We make motion units and sell them from a catalogue to builders of small assembly, dispensing and inspection machines. More of these machines now go into clean rooms, so we need an enclosed linear actuator module: a servo-driven carriage on a straight, closed body.

1. Volume is 1,500 a year. Works cost is at most €450, motor included.
2. Stroke is 400 mm. It carries 50 kg lying flat, with the load's centre up to 100 mm from the table's centre in any horizontal direction. Upright use isn't needed.
3. It reaches 250 mm/s and 680 N of continuous thrust, also when a corner hole of the table takes the thrust.
4. Position repeats within 0.02 mm. The table runs straight within 0.03 mm over the stroke.
5. It takes our stock 200 W, 220 V servo: 0.637 N m rated, 1.91 N m peak, 3000 rpm, 60 mm square, 97 mm long. The pilot is 50 mm, with four M4 screws on a 70 mm circle and a 14 x 30 mm shaft.
6. It is at most 95 mm wide, 85 mm high to the table and 850 mm long, hose fitting and leads apart, and weighs at most 8 kg.
7. Customers' plates fix the holes. Table: four M6 at 75 x 65 mm, and two 5 mm pin holes 65 mm apart across its middle. Base: two rows 68 mm apart at 100 mm pitch, for M5 from above or M6 from below.
8. The opening along the body stays covered at every position. An M5 port takes a 6 mm suction tube.
9. Customers clamp switches anywhere along the body with M3 square nuts.
10. It is greased without being opened, and survives running into either end at full speed and peak torque.

We mill, turn, grind and assemble in house. Regular suppliers cast, forge, stamp, extrude, mould plastics and rubber, cut and fold sheet, weld, wind springs, heat-treat and coat.

## Design

**What the loads come to**

The payload weighs 490 N. Placed 100 mm off centre, it adds 49 N m in roll or pitch. Thrust at a corner hole acts beside and above the screw, so it also twists the carriage. These moments size the guide more than the weight does.

Motor and speed fix the lead: 250 mm/s at 3000 rpm is 5 mm a turn. At 85% efficiency, thrust is 2π x 0.85 x 0.637 / 0.005 = 680 N, and 2040 N at peak.

**Guide, drive and motor in a 95 x 85 mm section**

| Option | At the brief's limits | Result |
|---|---|---|
| Two bought size 15 rails beside the screw | Blocks and nut: 34 + 28 + 34 = 96 mm, before any wall | Too wide |
| One size 15 rail under the screw | Axis about 10 mm higher, table at 84 mm; roll puts 49 / 0.015 = 3.3 kN on each side of the rail | Fits barely, weak in roll |
| Steel channel with ground ball grooves | This section weighs 5.8 kg in steel, 2.0 kg in aluminium | Near 11 kg in all |
| **Aluminium channel with steel tracks in its walls** | 82 mm wide, rows 47 mm apart | Chosen |
| Belt on a 20 mm pulley, no reducer | 0.637 / 0.010 = 64 N | Too weak |
| Screw of 10 mm lead | 340 N | Too weak |
| **Screw of 5 mm lead, direct** | 680 N at 250 mm/s | Chosen |
| Motor beside the body | 82 + 60 = 142 mm | Too wide |
| **Motor in line** | 731 mm long | Chosen |

The length adds up as end cap 13, base 544, bearing block 15, coupling housing 50, motor plate 12 and motor 97 mm.

**Ball tracks in the walls**

Each side has a circuit of 42 balls of 4 mm, 18 of them in the loaded row. The grooves are Gothic arches with 45° contact, so the two rows together bear load up, down and to both sides. At 1.5 kN a ball, the carriage stands 36 x 1.5 x cos 45° = 38 kN, and an estimated 440 N m in pitch or yaw.

- Roll: 49 / 0.047 + 245 = 1.3 kN on the worse row, which stands 19 kN.
- Peak thrust at a corner pad: levers of 36 and 32.5 mm give 73 and 66 N m. With 49 N m from the payload that makes 188 N m against 440.

The tracks are swaged into the base with stock in their grooves. Both grooves are then ground in one set-up, so errors of the seats don't reach the table.

**Screw, bearings and end pieces**

A rolled 16 mm screw of grade C7 serves the cost aim. With 545 mm between bearings and a root of about 13 mm, it whips near 15.1 x 10⁷ x 13 / 545² = 6,600 rpm, over twice its speed.

A back-to-back 7001 pair at the motor end takes thrust both ways. Its retainer stands 0.7 mm off the block, so the screws clamp the outer rings and not the flange. The idle bearing floats in the end cap, which lets the screw grow. The coupling is rated at 7.5 N m, against 1.91.

The screw's axis lies above the M4 screws that hold each end piece. Tilting about its foot, peak thrust loads each upper screw with 2040 x 37.5 / 58.6 = 1.3 kN. A round and a diamond pin place each end piece.

**Running into an end**

A polyurethane ring round the screw stands 3 mm beyond each end of the stroke, in line with the thrust. It can give 6 mm before anything else meets; I estimate nearly 5 mm. The force is then about 6 kN, or 3.8 kN on each upper end screw. That is near an M4's preload, so this needs a test. The joint must also be worked out before release, and takes M5 screws if it opens.

**Covering a slot that the table passes through**

Bellows would pump air with each stroke and need room for their folds. Instead, a 0.1 mm steel strip, 47 mm wide, covers the 36.6 mm slot, and magnets in the side covers hold its edges. Inside the carriage it rises 9 mm over a saddle, and two deflectors lay it down again. At a 30 mm radius it sees 190,000 x 0.1 / 60 = 317 MPa, reversed at the deflectors. Full-hard 301 yields near 965 MPa, but the strip's fatigue life isn't shown and needs a bending test before release.

The slider's 34 mm neck passes through the slot, and its wings pass under the raised strip. The pads stand 1 mm above the plastic cover, so the customer's plate bears on steel.

**Materials and processes at 1,500 a year**

| Pieces | Material | Process, and what it asks |
|---|---|---|
| Base | 6063-T6 | Extruded, then milled; stock on underside and datum faces, both track seats in one set-up |
| Raceways | 100Cr6 | Milled bar, hardened; groove ground in the base |
| Side covers | 6063-T6 | Extruded; slots and magnet groove come free |
| Coupling housing | 6063-T6 | Hollow extrusion, bored |
| End cap, bearing block, motor plate, port block | 6061-T6 | Milled; bearing seat and pin holes in one set-up |
| Slider | 16MnCr5 | Investment cast, milled, case-hardened, ground; stock on working faces |
| Return caps, turn guides, saddle, deflectors | Acetal | Moulded; corings even out the caps' walls, no parting line on sliding faces |
| Carriage cover | ABS | Moulded; 1° draft |
| Sealing strip; ball retainers | 301 spring steel | Laser-cut strip; bent wire |
| Strip clamps and end plates; lid | 304; 5052 | Laser-cut flat |
| Retainer, spacer | C45 | Turned |
| Bumpers | Polyurethane (TPU) | Cut from tube |
| End seals; oil felt | NBR; felt | Die-cut |

Bought: motor, screw with nut, coupling, bearings, lock nut, circlip, balls, oil sleeves, magnets, nipples, elbow, pins and screws.

**Grease, air and leads**

A nipple on either side of the carriage feeds the nut, and a ring groove leads on to the four ball turns. Suction leaves through a 4 mm hole in one side cover. No cable reaches the carriage; the motor's power and encoder leads end in plugs. Drive and stop circuit are in the customer's cabinet.

**Assembly and service**

1. Press the pins into the base, swage the raceways and grind both grooves.
2. On the bench, fill the slider with balls, then fit screw, nut and saddle.
3. Feed the slider into the base over the ramped groove ends. Fit the bearing block with its bearings, then the idle bearing and end cap.
4. Fit the side covers, strip, carriage cover and strip clamps.
5. Fit coupling, housing, motor plate and motor. Two windows under the lid admit the key for the hub screws.

Slots in the strip's ends let it be set before clamping. The cover's screws go in dry, to 0.2 N m, because liquid thread locker cracks ABS.

**Check against the brief**

| Need | Verdict |
|---|---|
| Cost €450 | Not costed, so quotes and shop hours must be added up before release; served by extrusions, slim steel tracks and a rolled screw |
| 400 mm stroke, 50 kg, 100 mm offset | Met by calculation for static load: 1.3 of 19 kN a row; the guide's rolling life is still to be worked out; a tall load needs gentler acceleration, as its height adds to the pitch moment |
| 250 mm/s, 680 N, corner thrust | Speed met; 680 N reached at the nut only if the assumed 85% holds, and missed at the table, as friction of seals and strip takes a little of it, to be tested; a shorter lead would miss the speed, so before release the buyer must say whether slightly less thrust will do or a stronger motor is allowed, with its peak held to 1.91 N m in the drive to spare bumpers and end screws; the model still has the present motor, not a stronger one; confirm the bearing pair's axial rating at 2040 N |
| Repeat 0.02, straight 0.03 mm | To be tested on each unit after running in |
| Stock servo | Met: 50 mm pilot recess, four M4 on 70 mm, 14 mm coupling bore |
| 95 x 85 x 850 mm | Met: 82 x 74 x 731; the elbow reaches 57 mm from the centreline |
| 8 kg | About 7 kg estimated; to be weighed |
| Hole patterns | Met: table M6 at 75 x 65 mm, pins 65 mm apart; base rows 68 mm apart, five pairs at 100 mm pitch and an extra pair 50 mm on at the idle end |
| Covered opening, M5 port | Met; inward air flow and shed particles to be tested, for a clean-room class that the buyer must name |
| Switches along the body | Met, a T-slot on each side, 5.8 mm wide for 5.5 mm nuts |
| Greasing while closed | Met |
| Run into an end | To be tested; the ring's stiffness is uncertain, and the screw's bearings take the part of the blow that stops the rotor, to be checked against their static rating |

I accept two limits. There is no brake, so the module stays horizontal. A much longer version would have to run slower because of screw whip.

design.py (build123d, millimetres) builds the pieces and their assembly, and ends with product, the parts list, where each made piece names the folder of its shop programs. Its other words: bodies: what moves as one, the first standing still; joins: how the copies of a body hold; joints: a tree, each at 0 in the pose drawn; flexible: thin and springy; stops: copies that meet at the end of a range; couples: gears, screws, belts and cables; cables: drawn only; order: each copy with the way it comes from, and how far; show: about six seconds of the product at work; bends: pressed aside as the other moves; carries: the load of its use; yearly: how many are made in a year; spec: the ratings, loads, sizes and flows of such a product; drives: what moves each axis; tools: tool points with their payload; unit: two parts of one bought reducer or screw; tolerances: datums, sizes and fits that matter, by piece. Part 1 of 2:

FILE: design.py
"""Enclosed ball screw module with an embedded guide: 82 wide, 50 kg, cleanroom version with a suction port.

x runs along the travel toward the motor, from the idle end of the base; z = 0 is the underside.
"""
import math

from build123d import *


# ---- The axis
STROKE = 400
OVERTRAVEL = 3  # from each end of the stroke to the bumpers; the drive stops from full speed in 2
POSITION = 258  # of the carriage, from the idle end of its stroke
STROKE_START = 74
AXIS_Z = 38
LEAD = 5
PAYLOAD_KG = 50
MOTOR_NM, MOTOR_PEAK_NM, MOTOR_RPM, EFFICIENCY = 0.637, 1.91, 3000, 0.85

# ---- Threads: pitch and clearance hole by size
PITCH = {3: 0.5, 4: 0.7, 5: 0.8, 6: 1.0}
CLEAR = {3: 3.4, 4: 4.5}
SINK_D, SINK_H = 6.72, 1.86  # head of ISO 10642 M3
LOW_HEAD_D, LOW_HEAD_H = 6, 1.5  # ultra-low head M3
REAM_STOCK, REAM_ROOM = 0.2, 0.6  # the drill before a reamer is this much smaller, and goes this much deeper
EDGE = 0.5  # edge breaks and lead-ins

# ---- Base
BASE_L, BASE_W, LEDGE_Z, LEDGE_CHAMFER = STROKE + 144, 82, 35, 2
CHANNEL_W, FLOOR_Z = 49.5, 7
LIP_Y, LIP_H, LIP_PLAY = 26, 1.5, 0.3  # locates the side covers
FLUTE_Z, FLUTE_DEPTH = (7.5, 23), 1.2  # recess in each side; the foot below it is the datum face
RELIEF_W, RELIEF_DEPTH = 28, 0.5  # in the underside
MOUNT_Y, MOUNT_D, MOUNT_THREAD, MOUNT_PITCH = 34, 5.2, 15, 100  # M5 passes from above, M6 holds from below
MOUNT_FIRST, MOUNT_LAST = 67, BASE_L - 27
MOUNT_X = [MOUNT_FIRST, *range(MOUNT_LAST, MOUNT_FIRST, -MOUNT_PITCH)[::-1]]
PIN_D, PIN_DEPTH, PIN_X = 5, 4, (MOUNT_FIRST, MOUNT_LAST - MOUNT_PITCH, MOUNT_LAST)  # 5 H7 for ISO 8734 pins
END_SCREW_Y, END_SCREW_Z, END_THREAD = 33.5, (6.5, 28.5), 12
END_SCREWS = [(s * END_SCREW_Y, z) for s in (-1, 1) for z in END_SCREW_Z]
END_GRIP, END_BORE_D = 9, 7.5  # metal under the heads; their counterbores
DOWEL_D, DOWEL_L, DOWEL_IN, DOWEL_TIGHT = 4, 12, 7, 0.025  # a round and a diamond pin are pressed into each end of the base
DOWEL_Y, DOWEL_Z, DOWEL_SLIP, DOWEL_DEPTH = 34.5, 17.5, 0.02, 6  # the holes in the end pieces are reamed 0.01 to 0.03 over the pins
DOWELS = [(s * DOWEL_Y, DOWEL_Z) for s in (-1, 1)]
DATUM_TRUE, DOWEL_TRUE = 0.025, 0.06  # place of one datum face from the other; zone of the dowels, which set the screw parallel to the guide

# ---- Ball guide
# Gothic arches with 45 degree contact. Standing, a ball bears 1.5 kN (ISO 14728-2), and the carriage 38 kN, or 440 N m in pitch or yaw.
# Rated thrust at a corner pad, with 50 kg aboard, puts 0.22 kN on the end ball; peak thrust there 0.6 kN.
BALL_D, ROW_Y, ROW_Z, TURN_R = 4, 23.5, 14, 4
ARCH_R = 0.52 * BALL_D
GROOVE_PLAY = 0.01  # the balls are chosen by size to take this up, with a light preload
ARCH_SHIFT = (ARCH_R - BALL_D / 2 - GROOVE_PLAY) / math.sqrt(2)  # of each flank's centre from the ball's, both ways
ROOT_W, ROOT_DEPTH = 1.5, 3  # relief between the flanks; in the raceway, the ball retainer runs in it
ENTRY_ANGLE, RACE_ENTRY, SLIDER_ENTRY = 10, 0.6, 0.25  # each groove ends in a ramp of this angle and depth
GUIDE_GAP = 1  # between slider and raceway
ROW_BALLS, BALL_PITCH, TURN_ANGLES = 18, 4.2, (-63, 0, 63)
RETURN_Y, TURN_Y = ROW_Y - 2 * TURN_R, ROW_Y - TURN_R
RACE_T, RACE_H, RACE_BEVEL = 4.8, 9.8, 1.8  # hardened bar, swaged into its seat; both grooves are ground afterwards, in the base
RACE_PLAY = 0.03  # above and below the bar as it slides in; swaging closes it
RACE_SHORT = 0.5  # of each end of the base
RACE_L = BASE_L - 2 * RACE_SHORT
RACE_Y = ROW_Y + GUIDE_GAP / 2
SLEEVE_D, SLEEVE_BORE, SLEEVE_SHORT, WAY_D = 6.5, 6.6, 0.2, 4.4  # oil sleeve, its bore and its play at each end; the way of the unloaded balls
WIRE_D, WIRE_GAP, WIRE_R, WIRE_LEG, WIRE_PLAY = 0.6, 0.1, 6.6, 1.5, 0.05  # the ball retainer, and its room to the balls and in its slots
WIRE_Y = BALL_D / 2 + WIRE_GAP + WIRE_D / 2  # from the ball row

# ---- Side covers, magnets and sealing strip
COVER_X0, COVER_X1, COVER_Y, TOP_Z = -4, BASE_L + 9, 27.5, 60
COVER_GAP = 0.3  # between each sawn end and its end piece
COVER_L = COVER_X1 - COVER_X0 - 2 * COVER_GAP
COVER_WALL, SLOT_Y, RAIL_T, COVER_WEB, COVER_PLAY = 3, 18.3, 2.9, 1.2, 0.2
TSLOT_Z, TSLOT_MOUTH, TSLOT_W, TSLOT_LIP, TSLOT_DEPTH = 55.2, 3.2, 5.8, 1.1, 3.5  # for M3 square nuts, DIN 562
MAGNET_Y, MAGNET_W, MAGNET_T = 21.1, 3, 1.5
MAGNET_Z = TOP_Z - COVER_PLAY - MAGNET_T
SIDE_SCREW_X, SIDE_SCREW_Z, SIDE_THREAD = (1, BASE_L + 3), 40.5, 6
STRIP_W, STRIP_T = 47, 0.1
STRIP_SET = 1.5  # the slots in its ends let it be set this far before it is clamped
WAVE_H, WAVE_FOOT, WAVE_ANGLE, WAVE_R = 9, 59, 21, 30  # the strip's wave inside the carriage
WAVE_CREST = WAVE_FOOT - WAVE_H / math.tan(math.radians(WAVE_ANGLE))
CLAMP_X, CLAMP_L, CLAMP_W, CLAMP_T, CLAMP_R = (0, BASE_L + 4), 50, 7.5, 1, 1.5
CLAMP_SCREW_Y, CLAMP_THREAD = 15, 8
PORT_L, PORT_H, PORT_T, PORT_SCREWS, PORT_R, PORT_BORE_D, PORT_HOLE = 23, 9, 5.5, 15, 1, 6.4, 4
PORT_X = SIDE_SCREW_X[0] + PORT_SCREWS / 2

# ---- End cap and bearing block, each measured from its end of the base
END_W, END_Z0, END_R = 81, 0.5, 1
CAP_T, CAP_TOP_W = 13, 58
PANEL_W, PANEL_H, PANEL_R, PANEL_Z, PANEL_DEPTH = 46, 22, 2, 21, 0.5  # sunk into the outer face of the end cap
NUT_POCKET_L, NUT_POCKET_Y, NUT_POCKET_R = 7, 22, 2.6  # where the sensor nuts, 5.5 square and 1.8 thick, enter the T-slots
PLUG_Z0, PLUG_LOW_Y, PLUG_SHOULDER_Z, CORNER_R = 8, 22, 55, 1.5  # the plug that carries the side covers
BOSS_W, BOSS_R = 39, 10  # round the screw; the return cap passes under it
CAP_PLUG, CAP_BOSS, BLOCK_PLUG, BLOCK_BOSS = 5, 8, 2, 14  # how far plugs and bosses reach into the base
# The bumpers are rings round the screw, and meet the nut's flange and the slider's steel end. They may give 6 before anything else meets.
# At full speed with 50 kg (3.9 J) and with peak thrust behind it, they give about 5.
BUMPER_D, BUMPER_WALL, BUMPER_L, BUMPER_IN, BUMPER_TIGHT = 36, 4.5, 18, 3, 0.6  # polyurethane, 95 Shore A
BLOCK_T = 15
BLOCK_X = BASE_L + BLOCK_T

# ---- Screw and its bearings
SCREW_D, JOURNAL_D, JOURNAL_L, JOURNAL_THREAD, STUB_D, STUB_L = 16, 12, 29, 10, 10, 12
IDLE_D, IDLE_L, IDLE_SHOULDER, IDLE_BORE_DEPTH = 10, 11, 4, 16
SHOULDER_X = BASE_L - 7
FIXED_OD, IDLE_OD, BEARING_W, SHOULDER_D = 28, 26, 8, 23
SPACER_D, SPACER_L, SPACER_BORE = 17, 5, 12.05
LOCK_NUT_AF, LOCK_NUT_D, LOCK_NUT_L = 19, 22, 7
RETAINER_T, RETAINER_BORE, RETAINER_PCD, RETAINER_THREAD, PILOT_PLAY = 4, 24, 36, 8, 0.04
RETAINER_GAP = 0.7  # its flange stands off the block, so that its screws clamp the outer rings; a matched pair may be 0.5 under its width (ISO 492)
RETAINER_X = BLOCK_X + RETAINER_GAP
RETAINER_NOSE = RETAINER_X - SHOULDER_X - 2 * BEARING_W
NUT_D, NUT_L, FLANGE_D, FLANGE_FLATS, FLANGE_T, NUT_PCD, NUT_THREAD = 28, 50, 48, 40, 10, 38, 12  # 1605 nut: body g6 and bolt circle of DIN 69051, square flange
NUT_SINK_D, NUT_SINK, OIL_HOLE_D, OIL_HOLE_AT = 8, 4.5, 1.5, 24  # its counterbores, and the oil hole in its body, from the flange
CLIP_T, CLIP_GROOVE_D, CLIP_GROOVE_W = 1, 9.6, 1.1  # DIN 471

# ---- Coupling housing, lid and motor plate
HOUSING_L, HOUSING_W, HOUSING_H, HOUSING_R, HOUSING_BORE = 50, 66, 64, 4, 44
TIES = [(sy * 25.5, sz * 16.5) for sy in (-1, 1) for sz in (-1, 1)]  # long screws, from the axis
TIE_L, TIE_BORE_D, TIE_WAY_D, TIE_THREAD = 60, 7.5, 5, 8
LID_W, LID_T, LID_PLAY, LID_SCREW_Y, LID_THREAD = 44, 2.5, 0.6, 14, 6.5
WINDOW_L, WINDOW_W, WINDOW_R, WINDOW_DEPTH, WINDOW_PITCH = 13, 34, 4.5, 16.5, 24  # for the coupling's key
PLATE_T, PLATE_SPIGOT, PLATE_BORE = 12, 2, 36
PLATE_X = BLOCK_X + HOUSING_L
MOTOR_X = PLATE_X + PLATE_T
TIE_GRIP = TIE_L - HOUSING_L - (BLOCK_X - COVER_X1) + COVER_GAP
HUB_D, HUB_L, SPIDER_L, JAW_ANGLE, HUB_SCREW_Y, HUB_SLIT, HUB_SEAT = 30, 11, 13, 44, 11, 1, 5
HUB_X = SHOULDER_X + JOURNAL_L + STUB_L

# ---- Servo motor with the standard 60 mm flange: pilot 50, four holes on a circle of 70, shaft 14 x 30
MOTOR_W, MOTOR_L, MOTOR_FLANGE_T, MOTOR_REAR, MOTOR_SCALLOP = 60, 97, 7, 79, 11
MOTOR_PILOT, MOTOR_PILOT_L, MOTOR_PCD, SHAFT_D, SHAFT_L = 50, 3, 70, 14, 30
OUTLET_X, OUTLET_H, OUTLET_OUT = (34, 78), 37, 9
LEAD_D, LEAD_Z = 6, AXIS_Z + 2
POWER_LEAD, ENCODER_LEAD = (MOTOR_X + 35, 92), (MOTOR_X + 74, 84)  # x, and y of the plug's back
PLUG_L, PLUG_PITCH, PLUG_CELL, PLUG_TAIL = 24, 4.2, 3.2, 15

# ---- Slider, from its middle
SLIDER_L, SLIDER_Z0, KEEL_Z, TRUNK_Y, TRUNK_Z, TRUNK_CHAMFER, NECK_Y = 76, 8, 20, 20.5, 54, 2, 17
WING_Y, WING_Z, DECK_Z, BAR_Z, PAD_Z = 39, 60.8, 66.5, 70.5, 74
PAD_L, PAD_W, PAD_PITCH, PAD_Y, PAD_PIN_DEPTH, PAD_R = 16, 12.5, 37.5, 32.5, 5.5, 0.5
BAR_L, BAR_Y = 2 * PAD_PITCH + PAD_L, WING_Y - PAD_W
HOOD_SCREWS = [(sx * PAD_PITCH / 2, sy * PAD_Y) for sx in (-1, 1) for sy in (-1, 1)]
NUT_BORE_L, THROAT_D, SLIDER_R = 44.5, 22, 0.8
PORT_Z, FLAG_X, FLAG_THREAD, NIPPLE_X, NIPPLE_THREAD = (WING_Z + DECK_Z) / 2, (-5, 3), 5, 11.5, 5
SMALL_THREAD = 7  # of the saddle's screws

# ---- Grease ways
# Either nipple feeds the upper gallery and the riser, which stands on the nut's oil hole. A ring groove leads on round the nut
# to the lower gallery; this opens into both return caps, whose channels end in the four ball turns.
GREASE_D, RISER_D, STOPPER_L, STOPPER_THREAD = 3.3, 5, 5, 7.5
RISER_X, UPPER_GALLERY_Z, LOWER_GALLERY_Z = OIL_HOLE_AT - SLIDER_L / 2, 61.5, 14.8
RISER_TOP, GALLERY_L = UPPER_GALLERY_Z - 0.5, SLIDER_L / 2 - RISER_X + 3.5
RING_D, RING_W = 31, 6
FEED_L, FEED_W, FEED_DEPTH, FEED_Y = 29, 1.4, 1.2, 1.9  # the channel in each return cap; its height from the ball row

# ---- What the slider carries
RETURN_T, RETURN_Z, RETURN_SCREW, RETURN_THREAD = 9, (-6, 3.6, 5), (8.5, -2), 10  # heights and screws from the ball row
RETURN_LOW, CORING_X, CORING_Y, CORING_WALL = -5.7, (12.4, 17), (-4, 2.2), 1.4  # lower edge of the cap, and the pockets that keep its walls even
SCOOP_R, SCOOP_X = 1.7, 3.6
GUIDE_R, GUIDE_L, FOOT_L, FOOT_H, FOOT_TIGHT = 1.8, 7.5, 1.4, 2.4, 0.1  # a turn guide, and the feet by which it is pressed into its cap
GATE_W, GATE_H, GATE_ROOM = 1.8, 1.2, 0.5  # a recess at each end of its seat takes the vestige of its gate
SEAL_T, SEAL_SQUEEZE, SEAL_Y, SEAL_LIP, END_PLATE_T = 1, 0.2, RACE_Y - 0.3, 2.1, 1.5  # the lips press 0.2 on the flanks
BUSH_D, BUSH_BORE, BUSH_L, BUSH_TIGHT = 5, 3.2, 14, 0.02  # hollow dowels locate each cap, and its screws clamp the end plate on them
BUSH_OUT, BUSH_SEAT = RETURN_T + SEAL_T - SEAL_SQUEEZE, 3  # how far they stand out of the slider, and how much of this fits the cap
FELT_BORE, FELT_L = 15.7, 5  # behind the nut, which squeezes it by a tenth
SADDLE_L, SADDLE_W, SADDLE_T, SADDLE_PLAY, SADDLE_SINK = 100, 44, 2.5, 0.4, 0.2
SADDLE_SCREWS = [(s * 22, s * 8) for s in (-1, 1)]  # clear of the upper gallery
SHOE_X, SHOE_W, SHOE_Z, SOLE_Z = (56, 61), 48, 64, 60.8
PEG_X, PEG_Y, PEG_L, PEG_TIGHT, PEG_SLIT = sum(SHOE_X) / 2, 16, 3.8, 0.1, 1  # the pegs are slit, and their halves spring inward by the interference
PEGS = [(-PEG_Y, 3), (PEG_Y, 3.6)]  # place and diameter: unlike, so that a deflector goes in one way only
SLIDE_PLAY = 0.03

# ---- Carriage cover
HOOD_L, HOOD_W, HOOD_Z0, HOOD_Z, HOOD_WALL, HOOD_SKIRT = 134, 82, 60.7, 73, 2, 1.5
HOOD_CREASE, HOOD_STEP, HOOD_END_W, HOOD_END_Z, HOOD_R, HOOD_EDGE_R = 47.5, 0.6, 70, 68.5, 3, 0.8  # the sloping ends begin a step below the top
PAD_PLAY, WING_PLAY = 0.4, 0.2  # to the pads' cast sides, and to their milled outer ones
MOUTH_W, MOUTH_Z, NOTCH_L, NOTCH_Z, NOTCH_R = 51, 63.2, 32, 67.5, 3  # the mouths pass over the strip clamps
HOOD_INNER_R, SOCKET_WALL, SOCKET_DEPTH, SOCKET_LEAD, BOSS_D = 0.5, 1.15, 4, 1.5, 8  # the lead-in leaves the roots of the pegs free
DRAFT = 1

CARRIAGE_X = STROKE_START + POSITION
UP, DOWN = (Align.CENTER, Align.CENTER, Align.MIN), (Align.CENTER, Align.CENTER, Align.MAX)
X, Y, Z = Vector(1, 0, 0), Vector(0, 1, 0), Vector(0, 0, 1)


# ---------------------------------------------------------------- features and sections
def both(half):
    """A whole outline from its half at positive first coordinates."""
    return [*half, *((-a, *rest) for a, *rest in reversed(half))]


def on_circle(pcd, angles=(45, 135, 225, 315)):
    return [(pcd / 2 * math.cos(math.radians(a)), pcd / 2 * math.sin(math.radians(a))) for a in angles]


def facing(normal, points):
    """Places on a face that looks along normal."""
    return Locations(*[Plane(tuple(p), z_dir=normal).location for p in points])


def bore(d, depth, lead_in=0):
    Cylinder(d / 2, depth, align=DOWN, mode=Mode.SUBTRACT)
    if lead_in:
        Cone(d / 2, d / 2 + lead_in, lead_in, align=DOWN, mode=Mode.SUBTRACT)


def core_depth(d, depth):
    return depth + 2 * PITCH[d]


def tapped(d, depth):
    bore(d, depth)
    bore(d - PITCH[d], core_depth(d, depth))


def reamed(d, depth, lead_in=0):
    bore(d, depth, lead_in)
    bore(d - REAM_STOCK, depth + REAM_ROOM)


def countersunk(depth, sunk=0):
    bore(CLEAR[3], depth)
    Cone(CLEAR[3] / 2, SINK_D / 2 + sunk, (SINK_D - CLEAR[3]) / 2 + sunk, align=DOWN, mode=Mode.SUBTRACT)


def outline(plane, corners):
    """A polygon as a sketch; a corner's third number is its radius."""
    with BuildSketch(plane) as shape:
        Polygon(*[c[:2] for c in corners], align=None)
        for a, b, radius in (c for c in corners if len(c) == 3):
            fillet(shape.vertices().sort_by_distance((a, b, 0))[0], radius)
    return shape.sketch


def cut_groove(x0, x1, y, z, way, entry):
    """A Gothic arch along x for balls whose centres lie at y, z; its root lies along way, and each end is ramped by entry."""
    with BuildSketch(Plane.YZ.offset(x0)) as arch:
        for s, mode in ((1, Mode.ADD), (-1, Mode.INTERSECT)):
            with Locations((y - way * ARCH_SHIFT, z + s * ARCH_SHIFT)):
                Circle(ARCH_R, mode=mode)
        with Locations((y + way * ROOT_DEPTH / 2, z)):
            Rectangle(ROOT_DEPTH, ROOT_W)
    extrude(arch.sketch, x1 - x0, mode=Mode.SUBTRACT)
    for x, inward in ((x0, X), (x1, -X)):
        with facing(inward - way * math.tan(math.radians(ENTRY_ANGLE)) * Y, [(x, y + way * entry, z)]):
            Cylinder(BALL_D / 2, 4 * BALL_D, mode=Mode.SUBTRACT)


def swaged_seat():
    """The upper half of a raceway's seat, from its lip to its back; heights from the ball row."""
    wall, shoulder, height = CHANNEL_W / 2, RACE_Y + RACE_BEVEL, RACE_H / 2
    return [(wall, height - (shoulder - wall)), (shoulder, height), (RACE_Y + RACE_T, height)]


def base_section(seat):
    side, wall = BASE_W / 2, CHANNEL_W / 2
    low, high = FLUTE_Z
    return both([(RELIEF_W / 2 - RELIEF_DEPTH, RELIEF_DEPTH), (RELIEF_W / 2, 0), (side - EDGE, 0), (side, EDGE),
                 (side, low), (side - FLUTE_DEPTH, low + FLUTE_DEPTH), (side - FLUTE_DEPTH, high - FLUTE_DEPTH), (side, high),
                 (side, LEDGE_Z - LEDGE_CHAMFER), (side - LEDGE_CHAMFER, LEDGE_Z),
                 (LIP_Y, LEDGE_Z), (LIP_Y, LEDGE_Z + LIP_H), (wall, LEDGE_Z + LIP_H),
                 *((y, ROW_Z + z) for y, z in seat), *((y, ROW_Z - z) for y, z in seat[::-1]), (wall, FLOOR_Z)])


def cover_section(side):
    wall, foot, step = COVER_Y - COVER_WALL, LIP_Y + LIP_PLAY, LEDGE_Z + LIP_H + COVER_PLAY
    lip, back = COVER_Y - TSLOT_LIP, COVER_Y - TSLOT_DEPTH
    web, under = back - COVER_WEB, TSLOT_Z - TSLOT_W / 2 - COVER_WEB
    tslot = [(COVER_Y, TSLOT_MOUTH / 2), (lip, TSLOT_MOUTH / 2), (lip, TSLOT_W / 2), (back, TSLOT_W / 2)]
    groove = MAGNET_W / 2 + COVER_PLAY
    points = [(foot, LEDGE_Z), (COVER_Y, LEDGE_Z), *((y, TSLOT_Z - z) for y, z in tslot), *((y, TSLOT_Z + z) for y, z in tslot[::-1]),
              (COVER_Y, TOP_Z - EDGE), (COVER_Y - EDGE, TOP_Z),
              (MAGNET_Y + groove, TOP_Z), (MAGNET_Y + groove, MAGNET_Z), (MAGNET_Y - groove, MAGNET_Z), (MAGNET_Y - groove, TOP_Z),
              (SLOT_Y, TOP_Z), (SLOT_Y, TOP_Z - RAIL_T), (web, TOP_Z - RAIL_T), (web, under), (wall, under - (wall - web)), (wall, step), (foot, step)]
    return [(side * y, z) for y, z in points][::side]


PLUG_Y, PLUG_TOP_Y = COVER_Y - COVER_WALL, SLOT_Y - COVER_PLAY


def plug_section():
    """Enters the channel with play; the side covers are screwed against it."""
    return both([(PLUG_LOW_Y, PLUG_Z0, 2), (PLUG_LOW_Y, KEEL_Z - 2, 6), (PLUG_Y, KEEL_Z + 1), (PLUG_Y, PLUG_SHOULDER_Z - PLUG_Y + PLUG_TOP_Y),
                 (PLUG_TOP_Y, PLUG_SHOULDER_Z, 6), (PLUG_TOP_Y, TOP_Z)])


def boss_section():
    return both([(BOSS_W / 2, AXIS_Z + s * BOSS_W / 2, BOSS_R) for s in (-1, 1)])


def end_section(top_w, top_z, top_r=None):
    """The stepped outline of an end piece."""
    top = (top_w / 2, top_z, top_r) if top_r else (top_w / 2, top_z)
    return both([(END_W / 2, END_Z0, END_R), (END_W / 2, LEDGE_Z, LEDGE_CHAMFER), (top_w / 2, LEDGE_Z, CORNER_R), top])


def end_steps(way, face, plug, boss):
    """The foot that bears on the base, the plug and the bearing boss; way points into the module."""
    inside = Plane.YZ.offset(-way * face)
    extrude(outline(inside, end_section(2 * PLUG_Y, SIDE_SCREW_Z)), face, dir=way * X)
    extrude(outline(inside, plug_section()), face + plug, dir=way * X)
    extrude(outline(inside, boss_section()), face + boss, dir=way * X)


def end_holes(way, thickness, boss, clamp_x, side_x):
    """What both end pieces have; way points into the module."""
    with facing(-way * X, [(-way * thickness, y, z) for y, z in END_SCREWS]):
        bore(END_BORE_D, thickness - END_GRIP)
        bore(CLEAR[4], thickness)
    with facing(way * X, [(way * boss, 0, AXIS_Z)]):
        bore(BUMPER_D - BUMPER_TIGHT, BUMPER_IN, EDGE)
    with facing(Z, [(clamp_x, s * CLAMP_SCREW_Y, TOP_Z) for s in (-1, 1)]):
        tapped(3, CLAMP_THREAD)
    for s in (-1, 1):
        with facing(s * Y, [(side_x, s * PLUG_Y, SIDE_SCREW_Z)]):
            tapped(3, SIDE_THREAD)


# ---------------------------------------------------------------- the frame
def make_base(seat=None):
    with BuildPart() as base:
        extrude(outline(Plane.YZ, base_section(seat or swaged_seat())), BASE_L, dir=X)
        with facing(-Z, [(x, s * MOUNT_Y, 0) for x in MOUNT_X for s in (-1, 1)]):
            bore(MOUNT_D, LEDGE_Z)
            bore(6, MOUNT_THREAD)
        with facing(-Z, [(x, 0, RELIEF_DEPTH) for x in PIN_X]):
            reamed(PIN_D, PIN_DEPTH)
        for way, x in ((-1, 0), (1, BASE_L)):
            with facing(way * X, [(x, y, z) for y, z in END_SCREWS]):
                tapped(4, END_THREAD)
            with facing(way * X, [(x, y, z) for y, z in DOWELS]):
                bore(DOWEL_D - DOWEL_TIGHT, DOWEL_IN + 1, 0.3)
    return base.part


def make_raceway():
    """About the line of the ball centres."""
    with BuildPart() as raceway:
        with Locations((0, RACE_Y - ROW_Y, 0)):
            Box(RACE_L, RACE_T, RACE_H, align=(Align.MIN, Align.MIN, Align.CENTER))
        chamfer(raceway.edges().filter_by(Axis.X).group_by(Axis.Y)[0], RACE_BEVEL)
        cut_groove(0, RACE_L, 0, 0, 1, RACE_ENTRY)
    return raceway.part


def make_side_cover(side=1):
    with BuildPart() as cover:
        extrude(outline(Plane.YZ.offset(COVER_X0 + COVER_GAP), cover_section(side)), COVER_L, dir=X)
        with facing(side * Y, [(x, side * COVER_Y, SIDE_SCREW_Z) for x in SIDE_SCREW_X]):
            bore(CLEAR[3], TSLOT_DEPTH)
    return cover.part


def make_port_side_cover():
    with BuildPart() as cover:
        add(make_side_cover(-1))
        with facing(-Y, [(PORT_X, -COVER_Y, SIDE_SCREW_Z)]):
            bore(PORT_HOLE, TSLOT_DEPTH)
        with facing(-Y, [(PORT_X + PORT_SCREWS / 2, -COVER_Y, SIDE_SCREW_Z)]):
            bore(3, TSLOT_DEPTH)
    return cover.part


def make_end_cap():
    with BuildPart() as cap:
        extrude(outline(Plane.YZ.offset(-CAP_T), end_section(CAP_TOP_W, TOP_Z, END_R)), CAP_T + COVER_X0, dir=X)
        chamfer(cap.faces().sort_by(Axis.X)[0].edges(), EDGE)
        end_steps(1, -COVER_X0, CAP_PLUG, CAP_BOSS)
        with facing(X, [(CAP_BOSS, 0, AXIS_Z)]):  # the idle bearing floats in this bore
            bore(IDLE_OD, IDLE_BORE_DEPTH, EDGE)
        with facing(X, [(0, y, z) for y, z in DOWELS]):
            reamed(DOWEL_D + DOWEL_SLIP, DOWEL_DEPTH, EDGE)
        end_holes(1, CAP_T, CAP_BOSS, CLAMP_X[0], SIDE_SCREW_X[0])
        with BuildSketch(Plane.YZ.offset(COVER_X0)):
            with Locations(*[(s * CAP_TOP_W / 2, TSLOT_Z) for s in (-1, 1)]):
                RectangleRounded(CAP_TOP_W - 2 * NUT_POCKET_Y, TSLOT_W, NUT_POCKET_R)
        extrude(amount=-NUT_POCKET_L, mode=Mode.SUBTRACT)
        with BuildSketch(Plane.YZ.offset(-CAP_T)):
            with Locations((0, PANEL_Z)):
                RectangleRounded(PANEL_W, PANEL_H, PANEL_R)
        extrude(amount=PANEL_DEPTH, mode=Mode.SUBTRACT)
    return cap.part


def make_bearing_block():
    """x = 0 lies on the drive end of the base."""
    face = COVER_X1 - BASE_L
    with BuildPart() as block:
        extrude(outline(Plane.YZ.offset(face), end_section(HOUSING_W, AXIS_Z + HOUSING_H / 2, HOUSING_R)), BLOCK_T - face, dir=X)
        end_steps(-1, face, BLOCK_PLUG, BLOCK_BOSS)
        with facing(-X, [(0, y, z) for y, z in DOWELS]):
            bore(DOWEL_D + DOWEL_SLIP, BLOCK_T, EDGE)
        with facing(X, [(BLOCK_T, 0, AXIS_Z)]):  # H7 seat of the bearing pair
            bore(FIXED_OD, BLOCK_X - SHOULDER_X, EDGE)
            bore(SHOULDER_D, BLOCK_T + BLOCK_BOSS)
        with facing(X, [(BLOCK_T, y, AXIS_Z + z) for y, z in on_circle(RETAINER_PCD)]):
            tapped(3, RETAINER_THREAD)
        with facing(X, [(BLOCK_T, y, AXIS_Z + z) for y, z in TIES]):
            tapped(4, TIE_THREAD)
        end_holes(-1, BLOCK_T, BLOCK_BOSS, CLAMP_X[1] - BASE_L, SIDE_SCREW_X[1] - BASE_L)
    return block.part


def make_coupling_housing():
    """About the screw's axis, from the bearing block."""
    seat = HOUSING_H / 2 - LID_T
    with BuildPart() as housing:
        with BuildSketch(Plane.YZ):
            RectangleRounded(HOUSING_W, HOUSING_H, HOUSING_R)
            with Locations((0, HOUSING_H / 2)):
                Rectangle(LID_W + LID_PLAY, 2 * LID_T, mode=Mode.SUBTRACT)
            with Locations(*TIES):
                Circle(TIE_WAY_D / 2, mode=Mode.SUBTRACT)
        extrude(amount=HOUSING_L)
        for way, x in ((-1, 0), (1, HOUSING_L)):
            with facing(way * X, [(x, 0, 0)]):
                bore(HOUSING_BORE, HOUSING_L, EDGE)
        with BuildSketch(Plane.XY.offset(seat)):
            with Locations(*[(HOUSING_L / 2 + s * WINDOW_PITCH / 2, 0) for s in (-1, 1)]):
                RectangleRounded(WINDOW_L, WINDOW_W, WINDOW_R)
        extrude(amount=-WINDOW_DEPTH, mode=Mode.SUBTRACT)
        with facing(Z, [(HOUSING_L / 2, s * LID_SCREW_Y, seat) for s in (-1, 1)]):
            tapped(3, LID_THREAD)
    return housing.part


def make_lid():
    with BuildPart() as lid:
        with BuildSketch():
            RectangleRounded(HOUSING_L - LID_PLAY, LID_W, EDGE)
        extrude(amount=LID_T)
        with facing(Z, [(0, s * LID_SCREW_Y, LID_T) for s in (-1, 1)]):
            countersunk(LID_T)
    return lid.part


def make_motor_plate():
    """About the screw's axis, from the coupling housing."""
    with BuildPart() as plate:
        with BuildSketch(Plane.YZ):
            RectangleRounded(HOUSING_W, HOUSING_H, HOUSING_R)
        extrude(amount=PLATE_T)
        with facing(-X, [(0, 0, 0)]):
            Cylinder((HOUSING_BORE - PILOT_PLAY) / 2, PLATE_SPIGOT, align=UP)
        chamfer(plate.faces().sort_by(Axis.X)[0].edges(), EDGE)
        with facing(X, [(PLATE_T, 0, 0)]):  # H7 recess for the 50 mm pilot of a 60 mm servo flange
            bore(MOTOR_PILOT, MOTOR_PILOT_L + EDGE, EDGE)
            bore(PLATE_BORE, PLATE_T + PLATE_SPIGOT)
        with facing(X, [(PLATE_T, y, z) for y, z in on_circle(MOTOR_PCD)]):
            bore(4, PLATE_T)
        with facing(X, [(PLATE_T, y, z) for y, z in TIES]):
            bore(TIE_BORE_D, PLATE_T - TIE_GRIP)
            bore(CLEAR[4], PLATE_T)
    return plate.part


def make_retainer():
    """The flange stands on z = 0 and centres the housing; the nose below it clamps the outer rings."""
    with BuildPart() as retainer:
        Cylinder((HOUSING_BORE - PILOT_PLAY) / 2, RETAINER_T, align=UP)
        Cylinder((FIXED_OD - PILOT_PLAY) / 2, RETAINER_NOSE, align=DOWN)
        ends = retainer.faces().filter_by(Plane.XY).sort_by(Axis.Z)
        chamfer(ends[0].edges() + ends[-1].edges(), 0.3)
        with Locations((0, 0, RETAINER_T)):
            bore(RETAINER_BORE, RETAINER_T + RETAINER_NOSE)
        with Locations(*[(x, y, RETAINER_T) for x, y in on_circle(RETAINER_PCD)]):
            bore(CLEAR[3], RETAINER_T)
    return retainer.part


def make_spacer():
    with BuildPart() as spacer:
        Cylinder(SPACER_D / 2, SPACER_L, align=UP)
        Hole(SPACER_BORE / 2)
    return spacer.part


def make_bumper():
    with BuildPart() as bumper:
        Cylinder(BUMPER_D / 2, BUMPER_L, align=UP)
        Hole(BUMPER_D / 2 - BUMPER_WALL)
    return bumper.part


def make_port_block():
    """z = 0 lies on the side cover."""
    with BuildPart() as block:
        with BuildSketch():
            RectangleRounded(PORT_L, PORT_H, PORT_R)
        extrude(amount=PORT_T)
        with Locations(*[(s * PORT_SCREWS / 2, 0, PORT_T) for s in (-1, 1)]):
            bore(PORT_BORE_D, LOW_HEAD_H)
            bore(CLEAR[3], PORT_T)
        with Locations((0, 0, PORT_T)):  # M5 port for a push-in fitting
            bore(5, PORT_T)
    return block.part


def wave_side(x0, x1, lift, depth):
    """The side view of a band that follows the strip's wave from x0 to x1: lift over the strip's underside, and depth thick."""
    slant = math.tan(math.radians(WAVE_ANGLE / 2))
    lines = []
    for rise in (lift, lift + depth):
        foot = (WAVE_FOOT + rise * slant, TOP_Z + rise, WAVE_R + STRIP_T - rise)
        crest = (WAVE_CREST + rise * slant, TOP_Z + WAVE_H + rise, WAVE_R + rise)
        lines.append([(x1, TOP_Z + rise), *both([foot, crest]), (x0, TOP_Z + rise)])
    return outline(Plane.XZ, lines[0] + lines[1][::-1])


STRIP_X0, STRIP_X1 = CLAMP_X[0] - CLAMP_W / 2 - CARRIAGE_X, CLAMP_X[1] + CLAMP_W / 2 - CARRIAGE_X


def make_sealing_strip():
    """Flat when free; drawn with the elastic wave that travels with the carriage, whose middle is x = 0."""
    with BuildPart() as strip:
        extrude(wave_side(STRIP_X0, STRIP_X1, 0, STRIP_T), STRIP_W / 2, both=True)
        with BuildSketch(Plane.XY.offset(TOP_Z)):
            with Locations(*[(x, s * CLAMP_SCREW_Y) for x in (STRIP_X0, STRIP_X1) for s in (-1, 1)]):
                SlotCenterToCenter(CLAMP_W + 2 * STRIP_SET, CLEAR[3])
        extrude(amount=1, both=True, mode=Mode.SUBTRACT)
    return strip.part


def make_strip_clamp():
    with BuildPart() as clamp:
        with BuildSketch():
            RectangleRounded(CLAMP_W, CLAMP_L, CLAMP_R)
            with Locations((0, -CLAMP_SCREW_Y), (0, CLAMP_SCREW_Y)):
                Circle(CLEAR[3] / 2, mode=Mode.SUBTRACT)
        extrude(amount=CLAMP_T)
    return clamp.part


# ---------------------------------------------------------------- the carriage
KEEL_Y = ROW_Y - GUIDE_GAP / 2
PADS = [(k * PAD_PITCH, s) for k in (-1, 0, 1) for s in (-1, 1)]
RETURN_SCREWS = [(s * RETURN_SCREW[0], RETURN_SCREW[1]) for s in (-1, 1)]


def slider_body(stock=0, top=BAR_Z):
    """Keel, trunk and wings, and the two bars beside the strip; the casting has stock on the keel, the wings' sides and the ends."""
    keel, wing, bottom, end = KEEL_Y + stock, WING_Y + stock, SLIDER_Z0 - stock, SLIDER_L / 2 + stock
    half = [(keel, bottom), (keel, KEEL_Z), (TRUNK_Y, KEEL_Z, SLIDER_R), (TRUNK_Y, TRUNK_Z - TRUNK_CHAMFER), (TRUNK_Y - TRUNK_CHAMFER, TRUNK_Z),
            (NECK_Y, TRUNK_Z, SLIDER_R), (NECK_Y, WING_Z, SLIDER_R), (wing, WING_Z), (wing, top), (BAR_Y, top), (BAR_Y, DECK_Z, SLIDER_R)]
    with BuildPart() as body:
        extrude(outline(Plane.YZ, both(half)), end, both=True)
        wings = [(BAR_L / 2, -wing), (BAR_L / 2, -BAR_Y), (end, -BAR_Y, PAD_R), (end, BAR_Y, PAD_R), (BAR_L / 2, BAR_Y), (BAR_L / 2, wing)]
        extrude(outline(Plane.XY.offset(WING_Z), both(wings)), DECK_Z - WING_Z, dir=Z)
        with BuildSketch(Plane.XY.offset(WING_Z)):
            with Locations(*[(0, s * (BAR_Y + wing) / 2) for s in (-1, 1)]):
                Rectangle(BAR_L, wing - BAR_Y)
        extrude(amount=top - WING_Z)
    return body.part


def make_slider():
    """Guide block, nut housing and table in one piece; x = 0 is its middle, and heights are the module's."""
    end = SLIDER_L / 2
    with BuildPart() as slider:
        add(slider_body())
        with BuildSketch(Plane.XY.offset(BAR_Z)):
            with Locations(*[(x, s * (WING_Y - PAD_W / 2)) for x, s in PADS]):
                Rectangle(PAD_L, PAD_W)
        extrude(amount=PAD_Z - BAR_Z)
        chamfer(slider.edges().group_by(Axis.Z)[-1], EDGE)
        fillet([e for e in slider.edges().filter_by(Axis.Y) if abs(e.center().Z - BAR_Z) < 0.01 and abs(e.center().X) < end], PAD_R)
        with facing(Z, [(x, s * PAD_Y, PAD_Z) for x, s in PADS if x]):  # M6 for the load
            bore(6, PAD_Z - WING_Z, 0.3)
        with facing(Z, [(0, s * PAD_Y, PAD_Z) for s in (-1, 1)]):  # 5 H7 for ISO 8734 pins
            reamed(PIN_D, PAD_PIN_DEPTH, 0.3)
        with facing(Z, [(x, y, BAR_Z) for x, y in HOOD_SCREWS]):
            bore(3, BAR_Z - WING_Z)
        with facing(Z, [(x, y, DECK_Z) for x, y in SADDLE_SCREWS]):
            tapped(3, SMALL_THREAD)
        with facing(-X, [(-end, 0, AXIS_Z)]):  # H7 pilot of the ball nut; it and its face are ground true to the grooves, as the pads are
            bore(NUT_D, NUT_BORE_L, EDGE)
            bore(THROAT_D, SLIDER_L)
        with facing(-X, [(-end, y, AXIS_Z + z) for y, z in on_circle(NUT_PCD)]):
            tapped(4, NUT_THREAD)
        for s in (-1, 1):
            cut_groove(-end, end, s * ROW_Y, ROW_Z, -s, SLIDER_ENTRY)
            with facing(X, [(end, s * RETURN_Y, ROW_Z)]):
                bore(SLEEVE_BORE, SLIDER_L)
            with facing(s * X, [(s * end, y, ROW_Z + z) for y, z in RETURN_SCREWS]):
                reamed(BUSH_D - BUSH_TIGHT, BUSH_L - BUSH_OUT - REAM_ROOM)
                tapped(3, RETURN_THREAD)
            with facing(s * Y, [(x, s * WING_Y, PORT_Z) for x in FLAG_X]):  # for a sensor flag
                tapped(3, FLAG_THREAD)
            with facing(s * Y, [(NIPPLE_X, s * WING_Y, PORT_Z)]):
                bore(4, NIPPLE_THREAD)
                bore(GREASE_D, WING_Y)
        with facing(X, [(end, 0, UPPER_GALLERY_Z)]):  # the upper gallery and the riser are each stopped with a set screw
            bore(6, STOPPER_THREAD)
            bore(RISER_D, GALLERY_L)
        with facing(-Z, [(RISER_X, 0, SLIDER_Z0)]):
            bore(6, STOPPER_THREAD)
            bore(RISER_D, RISER_TOP - SLIDER_Z0)
        with facing(X, [(RISER_X, 0, AXIS_Z)]):  # ring groove
            Cylinder(RING_D / 2, RING_W, mode=Mode.SUBTRACT)
        with facing(X, [(end, 0, LOWER_GALLERY_Z)]):
            bore(GREASE_D, SLIDER_L)
    return slider.part


def return_section(side, lip=(), low=RETURN_Z[0]):
    """Return cap, end seal and end plate, about the ball row; it dips in the middle to clear the nut's flange."""
    middle, high = RETURN_Z[1:]
    return both([(side, low, 1), *lip, (side, high, 1), (RETURN_Y + 1, high, 1), (RETURN_Y - 2, middle, 1)])


def seal_section():
    """With a lip that wipes each groove."""
    tip, nose = ROW_Y + SEAL_LIP, SEAL_LIP - 0.25
    return return_section(SEAL_Y, [(SEAL_Y, -SEAL_LIP), (tip, -SEAL_LIP, nose), (tip, SEAL_LIP, nose), (SEAL_Y, SEAL_LIP)])


def turn_pocket(side):
    """The half turn of the balls, open toward z = 0, with the turn guide's seat and the slot for the ball retainer's end."""
    y, way = side * TURN_Y, WAY_D / 2
    reach = WIRE_R + WIRE_D / 2 + WIRE_PLAY
    bend = ROW_Y + WIRE_Y - WIRE_R
    tip, back = side * (bend - WIRE_LEG - 2 * WIRE_PLAY), side * (bend + reach)
    with BuildPart() as pocket:
        with BuildSketch(Plane.XY):
            with BuildLine():
                Polyline((y + TURN_R, way), (y, way + 0.1), (y, -way - 0.1), (y + TURN_R, -way))
                ThreePointArc((y + TURN_R, -way), (y + TURN_R + way, 0), (y + TURN_R, way))
            make_face()
        revolve(axis=Axis((y, 0, 0), -Y), revolution_arc=180)
        with Locations((y, 0, 0)):
            Box(2 * GUIDE_R - FOOT_TIGHT, GUIDE_L - FOOT_TIGHT, FOOT_H, align=UP)
            Box(GATE_W, GUIDE_L - FOOT_TIGHT + 2 * GATE_ROOM, GATE_H, align=UP)
        extrude(outline(Plane.XZ, [(tip, -1), (back, -1), (back, reach, reach), (tip, reach)]), WIRE_D / 2 + 2 * WIRE_PLAY, both=True)
        split(bisect_by=Plane.XY)
    return pocket.part


def feed_channel():
    """Leads the grease from the slider's lower gallery to both turns."""
    with BuildPart() as channel:
        with Locations((0, FEED_Y, 0)):
            Box(FEED_L, FEED_W, FEED_DEPTH, align=UP)
    return channel.part


def return_pocket():
    """In the middle of the cap's back."""
    with BuildPart() as pocket:
        with BuildSketch(Plane.XY.offset(RETURN_T)):
            with Locations((0, sum(CORING_Y) / 2)):
                RectangleRounded(2 * (RETURN_SCREW[0] - CORING_WALL) - BUSH_D, CORING_Y[1] - CORING_Y[0], 1)
        extrude(amount=FEED_DEPTH + CORING_WALL - RETURN_T, taper=DRAFT)
    return pocket.part


def coring(side):
    """A pocket in the cap's back, over the inner half of a turn."""
    inner, outer = sorted(side * x for x in CORING_X)
    with BuildPart() as pocket:
        with BuildSketch(Plane.XY.offset(RETURN_T)):
            with Locations(((inner + outer) / 2, sum(CORING_Y) / 2)):
                RectangleRounded(outer - inner, CORING_Y[1] - CORING_Y[0], 0.8)
        extrude(amount=FEED_DEPTH + CORING_WALL - RETURN_T, taper=DRAFT)
        with facing(Y, [(side * TURN_Y, 0, 0)]):
            Cylinder(TURN_R + WAY_D / 2 + CORING_WALL, 2 * RETURN_T, mode=Mode.SUBTRACT)
    return pocket.part


def make_return_cap():
    """z = 0 lies on the slider's end, x runs across, and y = 0 is the ball row."""
    with BuildPart() as cap:
        extrude(outline(Plane.XY, return_section(ROW_Y, low=RETURN_LOW)), RETURN_T, taper=DRAFT)
        with Locations(*[(s * ROW_Y, 0, SCOOP_X) for s in (-1, 1)]):  # scoops: they back the retainer, which lifts the balls past their tips
            Cone(SCOOP_R, SCOOP_R - 0.1, RETURN_T - SCOOP_X, align=UP)
        add([turn_pocket(-1), turn_pocket(1), feed_channel()], mode=Mode.SUBTRACT)
        add([return_pocket(), coring(-1), coring(1)], mode=Mode.SUBTRACT)
        with Locations(*[(x, y, RETURN_T) for x, y in RETURN_SCREWS]):  # a push fit on the hollow dowels, with draft behind it
            bore(BUSH_D, RETURN_T)
            Cone(BUSH_D / 2, BUSH_D / 2 + 0.15, RETURN_T - BUSH_SEAT, align=DOWN, mode=Mode.SUBTRACT)
    return cap.part


def make_turn_guide():
    with BuildPart() as guide:
        with Locations(*[(0, s * (GUIDE_L - FOOT_L) / 2, 0) for s in (-1, 1)]):
            Box(2 * GUIDE_R, FOOT_L, FOOT_H, align=UP)
        chamfer(guide.edges().group_by(Axis.Z)[-1], 0.3)
        with BuildSketch(Plane.XZ):
            Circle(GUIDE_R)
            Rectangle(2 * GUIDE_R, GUIDE_R, align=(Align.CENTER, Align.MIN), mode=Mode.INTERSECT)
        extrude(amount=GUIDE_L / 2 - FOOT_L, both=True)
    return guide.part


def make_ball_retainer():
    """About the ball row. It keeps the balls in the slider's groove; its ends curve along the turns, and pick the balls up on a tangent."""
    end, tip = SLIDER_L / 2 + WIRE_R, WIRE_Y - WIRE_R - WIRE_LEG
    with BuildPart() as wire:
        with BuildLine():
            FilletPolyline((-end, tip), (-end, WIRE_Y), (end, WIRE_Y), (end, tip), radius=WIRE_R)
        with BuildSketch(Plane((-end, tip, 0), z_dir=Y)):
            Circle(WIRE_D / 2)
        sweep()
    return wire.part


def make_end_seal():
    with BuildPart() as seal:
        extrude(outline(Plane.XY, seal_section()), SEAL_T, dir=Z)
        with Locations(*[(x, y, SEAL_T) for x, y in RETURN_SCREWS]):
            bore(BUSH_D, SEAL_T)
    return seal.part


def make_end_plate():
    with BuildPart() as plate:
        extrude(outline(Plane.XY, return_section(KEEL_Y)), END_PLATE_T, dir=Z)
        with Locations(*[(x, y, END_PLATE_T) for x, y in RETURN_SCREWS]):
            bore(CLEAR[3], END_PLATE_T)
    return plate.part


def make_oil_felt():
    with BuildPart() as felt:
        Cylinder(NUT_D / 2, FELT_L, align=UP)
        Hole(FELT_BORE / 2)
    return felt.part


def saddle_side():
    """Half of the side view of the saddle: the underside of the strip's wave, hooked over the slider's ends."""
    end, tip = SLIDER_L / 2 + SADDLE_PLAY, SADDLE_L / 2
    slope = math.tan(math.radians(WAVE_ANGLE))
    crest, top = WAVE_CREST - SLIDE_PLAY, TOP_Z + WAVE_H - SLIDE_PLAY
    level = lambda x: top - (x - crest) * slope
    half = [(end, DECK_Z), (end + 0.2, level(end) - SADDLE_T - 0.5), (tip, level(tip) - SADDLE_T), (tip - 0.1, level(tip - 0.1)), (crest, top, WAVE_R)]
    return half


def make_strip_saddle():
    with BuildPart() as saddle:
        extrude(outline(Plane.XZ, both(saddle_side())), SADDLE_W / 2, both=True)
        with facing(Z, [(x, y, TOP_Z + WAVE_H) for x, y in SADDLE_SCREWS]):
            countersunk(SADDLE_T, SADDLE_SINK)
    return saddle.part


def make_deflector():
    """Its heel bends the strip down again, and its sole stays clear of it. Its pegs are pressed into the cover's sockets."""
    with BuildPart() as shoe:
        with BuildSketch(Plane.XY.offset(SHOE_Z)):
            with Locations((PEG_X, 0)):
                RectangleRounded(SHOE_X[1] - SHOE_X[0], SHOE_W, 1)
        extrude(amount=SOLE_Z - SHOE_Z, taper=DRAFT)
        extrude(wave_side(-HOOD_L, HOOD_L, -WAVE_H, WAVE_H + STRIP_T + SLIDE_PLAY), SHOE_W, both=True, mode=Mode.SUBTRACT)
        for y, d in PEGS:
            with Locations((PEG_X, y, SHOE_Z)):
                Cylinder(d / 2, PEG_L, align=UP)
        chamfer(shoe.edges().group_by(Axis.Z)[-1], 0.3)
        with Locations((PEG_X, 0, SHOE_Z)):
            Box(PEG_SLIT, SHOE_W, PEG_L, align=UP, mode=Mode.SUBTRACT)
    return shoe.part


def hood_body(skirt=0, wall=0):
    """The cover's outer body, or the room inside its skirt and wall."""
    end, crease, top = HOOD_L / 2 - skirt, HOOD_CREASE - skirt / 6, HOOD_Z - wall
    quarter = [(crease, HOOD_W / 2 - skirt), (end, HOOD_END_W / 2 - 0.75 * skirt, HOOD_R - skirt)]
    plan = outline(Plane.XY.offset(HOOD_Z0), both([*((x, -y, *r) for x, y, *r in quarter), *quarter[::-1]]))
    drop = (HOOD_Z - HOOD_STEP - HOOD_END_Z) / (HOOD_L / 2 - HOOD_CREASE)
    roof = [(HOOD_L, TOP_Z - HOOD_L), (HOOD_L, top - HOOD_STEP - drop * (HOOD_L - HOOD_CREASE)), (HOOD_CREASE, top - HOOD_STEP)]
    edge = HOOD_INNER_R if wall else HOOD_EDGE_R
    with BuildPart() as middle:
        with BuildSketch(Plane.XY.offset(HOOD_Z0)):
            Rectangle(2 * crease, HOOD_W - 2 * skirt)
        extrude(amount=top - HOOD_Z0, taper=DRAFT)
        fillet(middle.edges().group_by(Axis.Z)[-1].filter_by(Axis.X), edge)
    with BuildPart() as body:
        extrude(plan, HOOD_Z - HOOD_Z0 + 1, taper=DRAFT)
        extrude(outline(Plane.XZ, both(roof)), HOOD_W, both=True, mode=Mode.INTERSECT)
        rim = [e for f in body.faces() if f.normal_at().Z > 0.5 for e in f.edges() if abs(e.center().Y) > 1 or abs(e.center().X) > HOOD_CREASE + 1]
        fillet(rim, edge)
        add(middle.part)
    return body.part


def hood_openings():
    """The mouths for the strip, and the notches at the grease nipples."""
    lean = math.tan(math.radians(5))
    mouth = [(MOUTH_W / 2 + lean * (MOUTH_Z - TOP_Z), TOP_Z), (MOUTH_W / 2, MOUTH_Z, 1)]
    notch = [(NOTCH_L / 2 + lean * (NOTCH_Z - TOP_Z), TOP_Z), (NOTCH_L / 2, NOTCH_Z, NOTCH_R)]
    with BuildPart() as openings:
        extrude(outline(Plane.YZ, both(mouth)), HOOD_L / 2 + 2, both=True)
        extrude(outline(Plane.XZ, both(notch)), HOOD_W / 2 + 2, both=True)
    return openings.part

def make_carriage_cover():
    ceiling = HOOD_Z - HOOD_WALL
    with BuildPart() as cover:
        add(hood_body())
        add(hood_body(HOOD_SKIRT, HOOD_WALL), mode=Mode.SUBTRACT)
        add(hood_openings(), mode=Mode.SUBTRACT)
        with Locations(*[(x, y, BAR_Z) for x, y in HOOD_SCREWS]):
            Cone(BOSS_D / 2, BOSS_D / 2 + EDGE, ceiling - BAR_Z, align=UP)
        for y, d in PEGS:  # sockets of the deflectors
            with Locations(*[(e * PEG_X, e * y, SHOE_Z) for e in (-1, 1)]):
                Cone(d / 2 + SOCKET_WALL, d / 2 + SOCKET_WALL + 0.1, SOCKET_DEPTH + 1.2, align=UP)
                Cylinder((d - PEG_TIGHT) / 2, SOCKET_DEPTH, align=UP, mode=Mode.SUBTRACT)
                Cone(d / 2 + 0.3, (d - PEG_TIGHT) / 2, SOCKET_LEAD, align=UP, mode=Mode.SUBTRACT)
        with BuildSketch(Plane.XY.offset(BAR_Z)):
            with Locations(*[(x, s * (BAR_Y - PAD_PLAY + WING_Y + WING_PLAY) / 2) for x, s in PADS]):
                Rectangle(PAD_L + 2 * PAD_PLAY, PAD_W + PAD_PLAY + WING_PLAY)
        extrude(amount=PAD_Z - BAR_Z, mode=Mode.SUBTRACT)
        with facing(Z, [(x, y, HOOD_Z) for x, y in HOOD_SCREWS]):
            countersunk(HOOD_Z - BAR_Z)
    return cover.part


# ---------------------------------------------------------------- bought parts
def hex_socket(z, across_flats, depth):
    with BuildSketch(Plane.XY.offset(z)) as socket:
        RegularPolygon(across_flats / 2, 6, major_radius=False)
    extrude(socket.sketch, -depth, mode=Mode.SUBTRACT)


def make_screw(d, length, head=None):
    """ISO 4762, or the head given as (diameter, height, key)."""
    head_d, head_h, key = head or {3: (5.5, 3, 2.5), 4: (7, 4, 3)}[d]
    with BuildPart() as screw:
        Cylinder(head_d / 2, head_h, align=UP)
        Cylinder(d / 2, length, align=DOWN)
        ends = screw.edges().filter_by(GeomType.CIRCLE).sort_by(Axis.Z)
        chamfer([ends[0], ends[-1]], d / 10)
        hex_socket(head_h, key, max(0.55 * head_h, 1.2))
    return screw.part


def make_low_screw(length):
    return make_screw(3, length, (LOW_HEAD_D, LOW_HEAD_H, 2))


def make_countersunk_screw(length):
    with BuildPart() as screw:
        Cone(1.5, SINK_D / 2, SINK_H, align=DOWN)
        Cylinder(1.5, length, align=DOWN)
        chamfer(screw.edges().sort_by(Axis.Z)[0], 0.3)
        hex_socket(0, 2, 1.3)
    return screw.part


def make_set_screw():
    with BuildPart() as screw:
        Cylinder(3, STOPPER_L, align=DOWN)
        chamfer(screw.edges().sort_by(Axis.Z)[0], 0.6)
        hex_socket(0, 3, 2)
    return screw.part


def make_dowel():
    with BuildPart() as dowel:
        Cylinder(DOWEL_D / 2, DOWEL_L, align=UP)
        chamfer(dowel.edges().filter_by(GeomType.CIRCLE), 0.4)
    return dowel.part


def make_diamond_pin():
    """What stands out of the base is relieved along y, so that an error of pitch doesn't bind."""
    with BuildPart() as pin:
        add(make_dowel())
        with BuildSketch(Plane.XY.offset(DOWEL_IN)):
            Circle(DOWEL_D)
            Polygon(*both([(0.6, -DOWEL_D / 3), (DOWEL_D / 2, -0.6), (DOWEL_D / 2, 0.6), (0.6, DOWEL_D / 3)]), align=None, mode=Mode.SUBTRACT)
        extrude(amount=DOWEL_L, mode=Mode.SUBTRACT)
    return pin.part


def make_hollow_dowel():
    inner, outer, lead = BUSH_BORE / 2, BUSH_D / 2, 1
    with BuildPart() as dowel:
        revolve(outline(Plane.XZ, [(inner, 0), (outer - 0.3, 0), (outer, lead), (outer, BUSH_L - lead), (outer - 0.3, BUSH_L), (inner, BUSH_L)]))
    return dowel.part


def make_oil_sleeve():
    length = SLIDER_L - 2 * SLEEVE_SHORT
    with BuildPart() as sleeve:
        Cylinder(SLEEVE_D / 2, length, align=UP)
        for way, z in ((-1, 0), (1, length)):
            with facing(way * Z, [(0, 0, z)]):
                bore(WAY_D, length, 0.3)
    return sleeve.part


def make_ball():
    with BuildPart() as ball:
        Sphere(BALL_D / 2)
    return ball.part


def make_ring(outer, inner, width, edge=0):
    with BuildPart() as ring:
        Cylinder(outer / 2, width, align=UP)
        if edge:
            chamfer(ring.edges().filter_by(GeomType.CIRCLE), edge)
        Hole(inner / 2)
    return ring.part


def make_bearing_rings(d, outer):
    """Inner ring, and outer ring with the balls and shields."""
    shoulder = d + 5.1
    with BuildPart() as ring:
        add(make_ring(outer, shoulder + 0.1, BEARING_W, 0.3))
        with Locations((0, 0, 0), (0, 0, BEARING_W)):
            Cylinder(outer / 2 - 2.2, 0.8, mode=Mode.SUBTRACT)
    return make_ring(shoulder, d, BEARING_W), ring.part


def make_magnet_strip():
    with BuildPart() as magnet:
        Box(COVER_L, MAGNET_W, MAGNET_T, align=(Align.MIN, Align.CENTER, Align.MIN))
    return magnet.part


SCREW_L = SHOULDER_X - IDLE_SHOULDER


def make_ball_screw():
    """z = 0 is the shoulder at the fixed bearings, and the drive end points up."""
    with BuildPart() as screw:
        Cylinder(SCREW_D / 2, SCREW_L, align=DOWN)  # the ball thread, at its major diameter
        chamfer(screw.edges().filter_by(GeomType.CIRCLE), 0.8)
        Cylinder(JOURNAL_D / 2, JOURNAL_L, align=UP)
        Cylinder(STUB_D / 2, JOURNAL_L + STUB_L, align=UP)
        with Locations((0, 0, -SCREW_L)):
            Cylinder(IDLE_D / 2, IDLE_L, align=DOWN)
        ends = screw.edges().filter_by(GeomType.CIRCLE).sort_by(Axis.Z)
        chamfer([ends[0], ends[-1]], EDGE)
        with Locations((0, 0, -SCREW_L - BEARING_W - CLIP_GROOVE_W)):
            add(make_ring(SCREW_D, CLIP_GROOVE_D, CLIP_GROOVE_W), mode=Mode.SUBTRACT)
        with Locations((0, 0, JOURNAL_L - JOURNAL_THREAD - 1.5)):  # run-out of the lock nut's thread
            add(make_ring(SCREW_D, JOURNAL_D - 1.4, 1.5), mode=Mode.SUBTRACT)
    return screw.part


def make_ball_nut():
    """The flange seats on z = 0, and the oil hole looks along -x."""
    with BuildPart() as nut:
        Cylinder(FLANGE_D / 2, FLANGE_T, align=DOWN)
        Box(FLANGE_FLATS, FLANGE_FLATS, FLANGE_T, align=DOWN, mode=Mode.INTERSECT)
        with facing(-Z, [(x, y, -FLANGE_T) for x, y in on_circle(NUT_PCD)]):
            bore(NUT_SINK_D, NUT_SINK)
            bore(CLEAR[4], FLANGE_T)
        Cylinder(NUT_D / 2 - 0.01, NUT_L - FLANGE_T, align=UP)
        chamfer(nut.edges().filter_by(GeomType.CIRCLE).sort_by(Axis.Z)[-1], 0.8)
        Hole(SCREW_D / 2)
        with facing(-X, [(-NUT_D / 2, 0, OIL_HOLE_AT)]):
            bore(OIL_HOLE_D, NUT_D / 2)
        with Locations((0, 0, -FLANGE_T), (0, 0, NUT_L - FLANGE_T)):  # seats of the wipers
            Cylinder(SCREW_D / 2 + 3, 2, mode=Mode.SUBTRACT)
    return nut.part


def make_lock_nut():
    with BuildPart() as nut:
        Cylinder(LOCK_NUT_D / 2, LOCK_NUT_L, align=UP)
        Box(LOCK_NUT_AF, LOCK_NUT_AF, LOCK_NUT_L, align=UP, mode=Mode.INTERSECT)
        Hole(JOURNAL_D / 2)
    return nut.part


def make_circlip():
    inner, lug, band, gap, wide = CLIP_GROOVE_D / 2, 3.3, 1.8, 2.4, 3
    with BuildPart() as clip:
        with BuildSketch():
            with Locations((0, 0.2 * band)):
                Circle(inner + 0.8 * band)
            with Locations((0, -0.6 * inner)):
                Rectangle(gap + 2 * wide, inner + lug, align=(Align.CENTER, Align.MAX))
            Circle(inner + lug, mode=Mode.INTERSECT)
            Circle(inner, mode=Mode.SUBTRACT)
            Rectangle(gap, inner + 2 * lug, align=(Align.CENTER, Align.MAX), mode=Mode.SUBTRACT)
            with Locations(*[(s * (gap + wide) / 2, -inner - 1.2) for s in (-1, 1)]):
                Circle(0.75, mode=Mode.SUBTRACT)
        extrude(amount=CLIP_T)
    return clip.part


def sectors(angles, width, z, length, inner):
    """Jaws of the coupling, or arms of its spider."""
    with BuildPart() as fingers:
        with BuildSketch(Plane.XY.offset(z)):
            for a in angles:
                Polygon((0, 0), *on_circle(2 * HUB_D, (a - width / 2, a + width / 2)), align=None)
            Circle(HUB_D / 2, mode=Mode.INTERSECT)
            Circle(inner / 2, mode=Mode.SUBTRACT)
        extrude(amount=length)
    return fingers.part


def make_coupling_hub(shaft, way):
    """z = 0 is the face with the jaws, which point along way; the clamp screw comes from -x."""
    with BuildPart() as hub:
        Cylinder(HUB_D / 2, HUB_L, align=DOWN if way > 0 else UP)
        add(sectors((45 * way, 180 + 45 * way), JAW_ANGLE, min(0, way * (SPIDER_L - 1)), SPIDER_L - 1, SHAFT_D + 1))
        Hole(shaft / 2)
        with Locations((0, HUB_D / 2, -way * HUB_L / 2)):
            Box(HUB_SLIT, HUB_D, HUB_L, mode=Mode.SUBTRACT)
        with facing(-X, [(-HUB_D / 2, HUB_SCREW_Y, -way * HUB_L / 2)]):
            bore(6, HUB_D / 2 - HUB_SEAT)
            bore(CLEAR[3], HUB_D / 2)
            bore(3, HUB_D)
    return hub.part


def make_coupling_spider():
    with BuildPart() as spider:
        add(sectors((0, 90, 180, 270), 90 - JAW_ANGLE, 0, SPIDER_L, STUB_D))
        add(make_ring(SHAFT_D + 0.8, STUB_D - 1, SPIDER_L))
    return spider.part
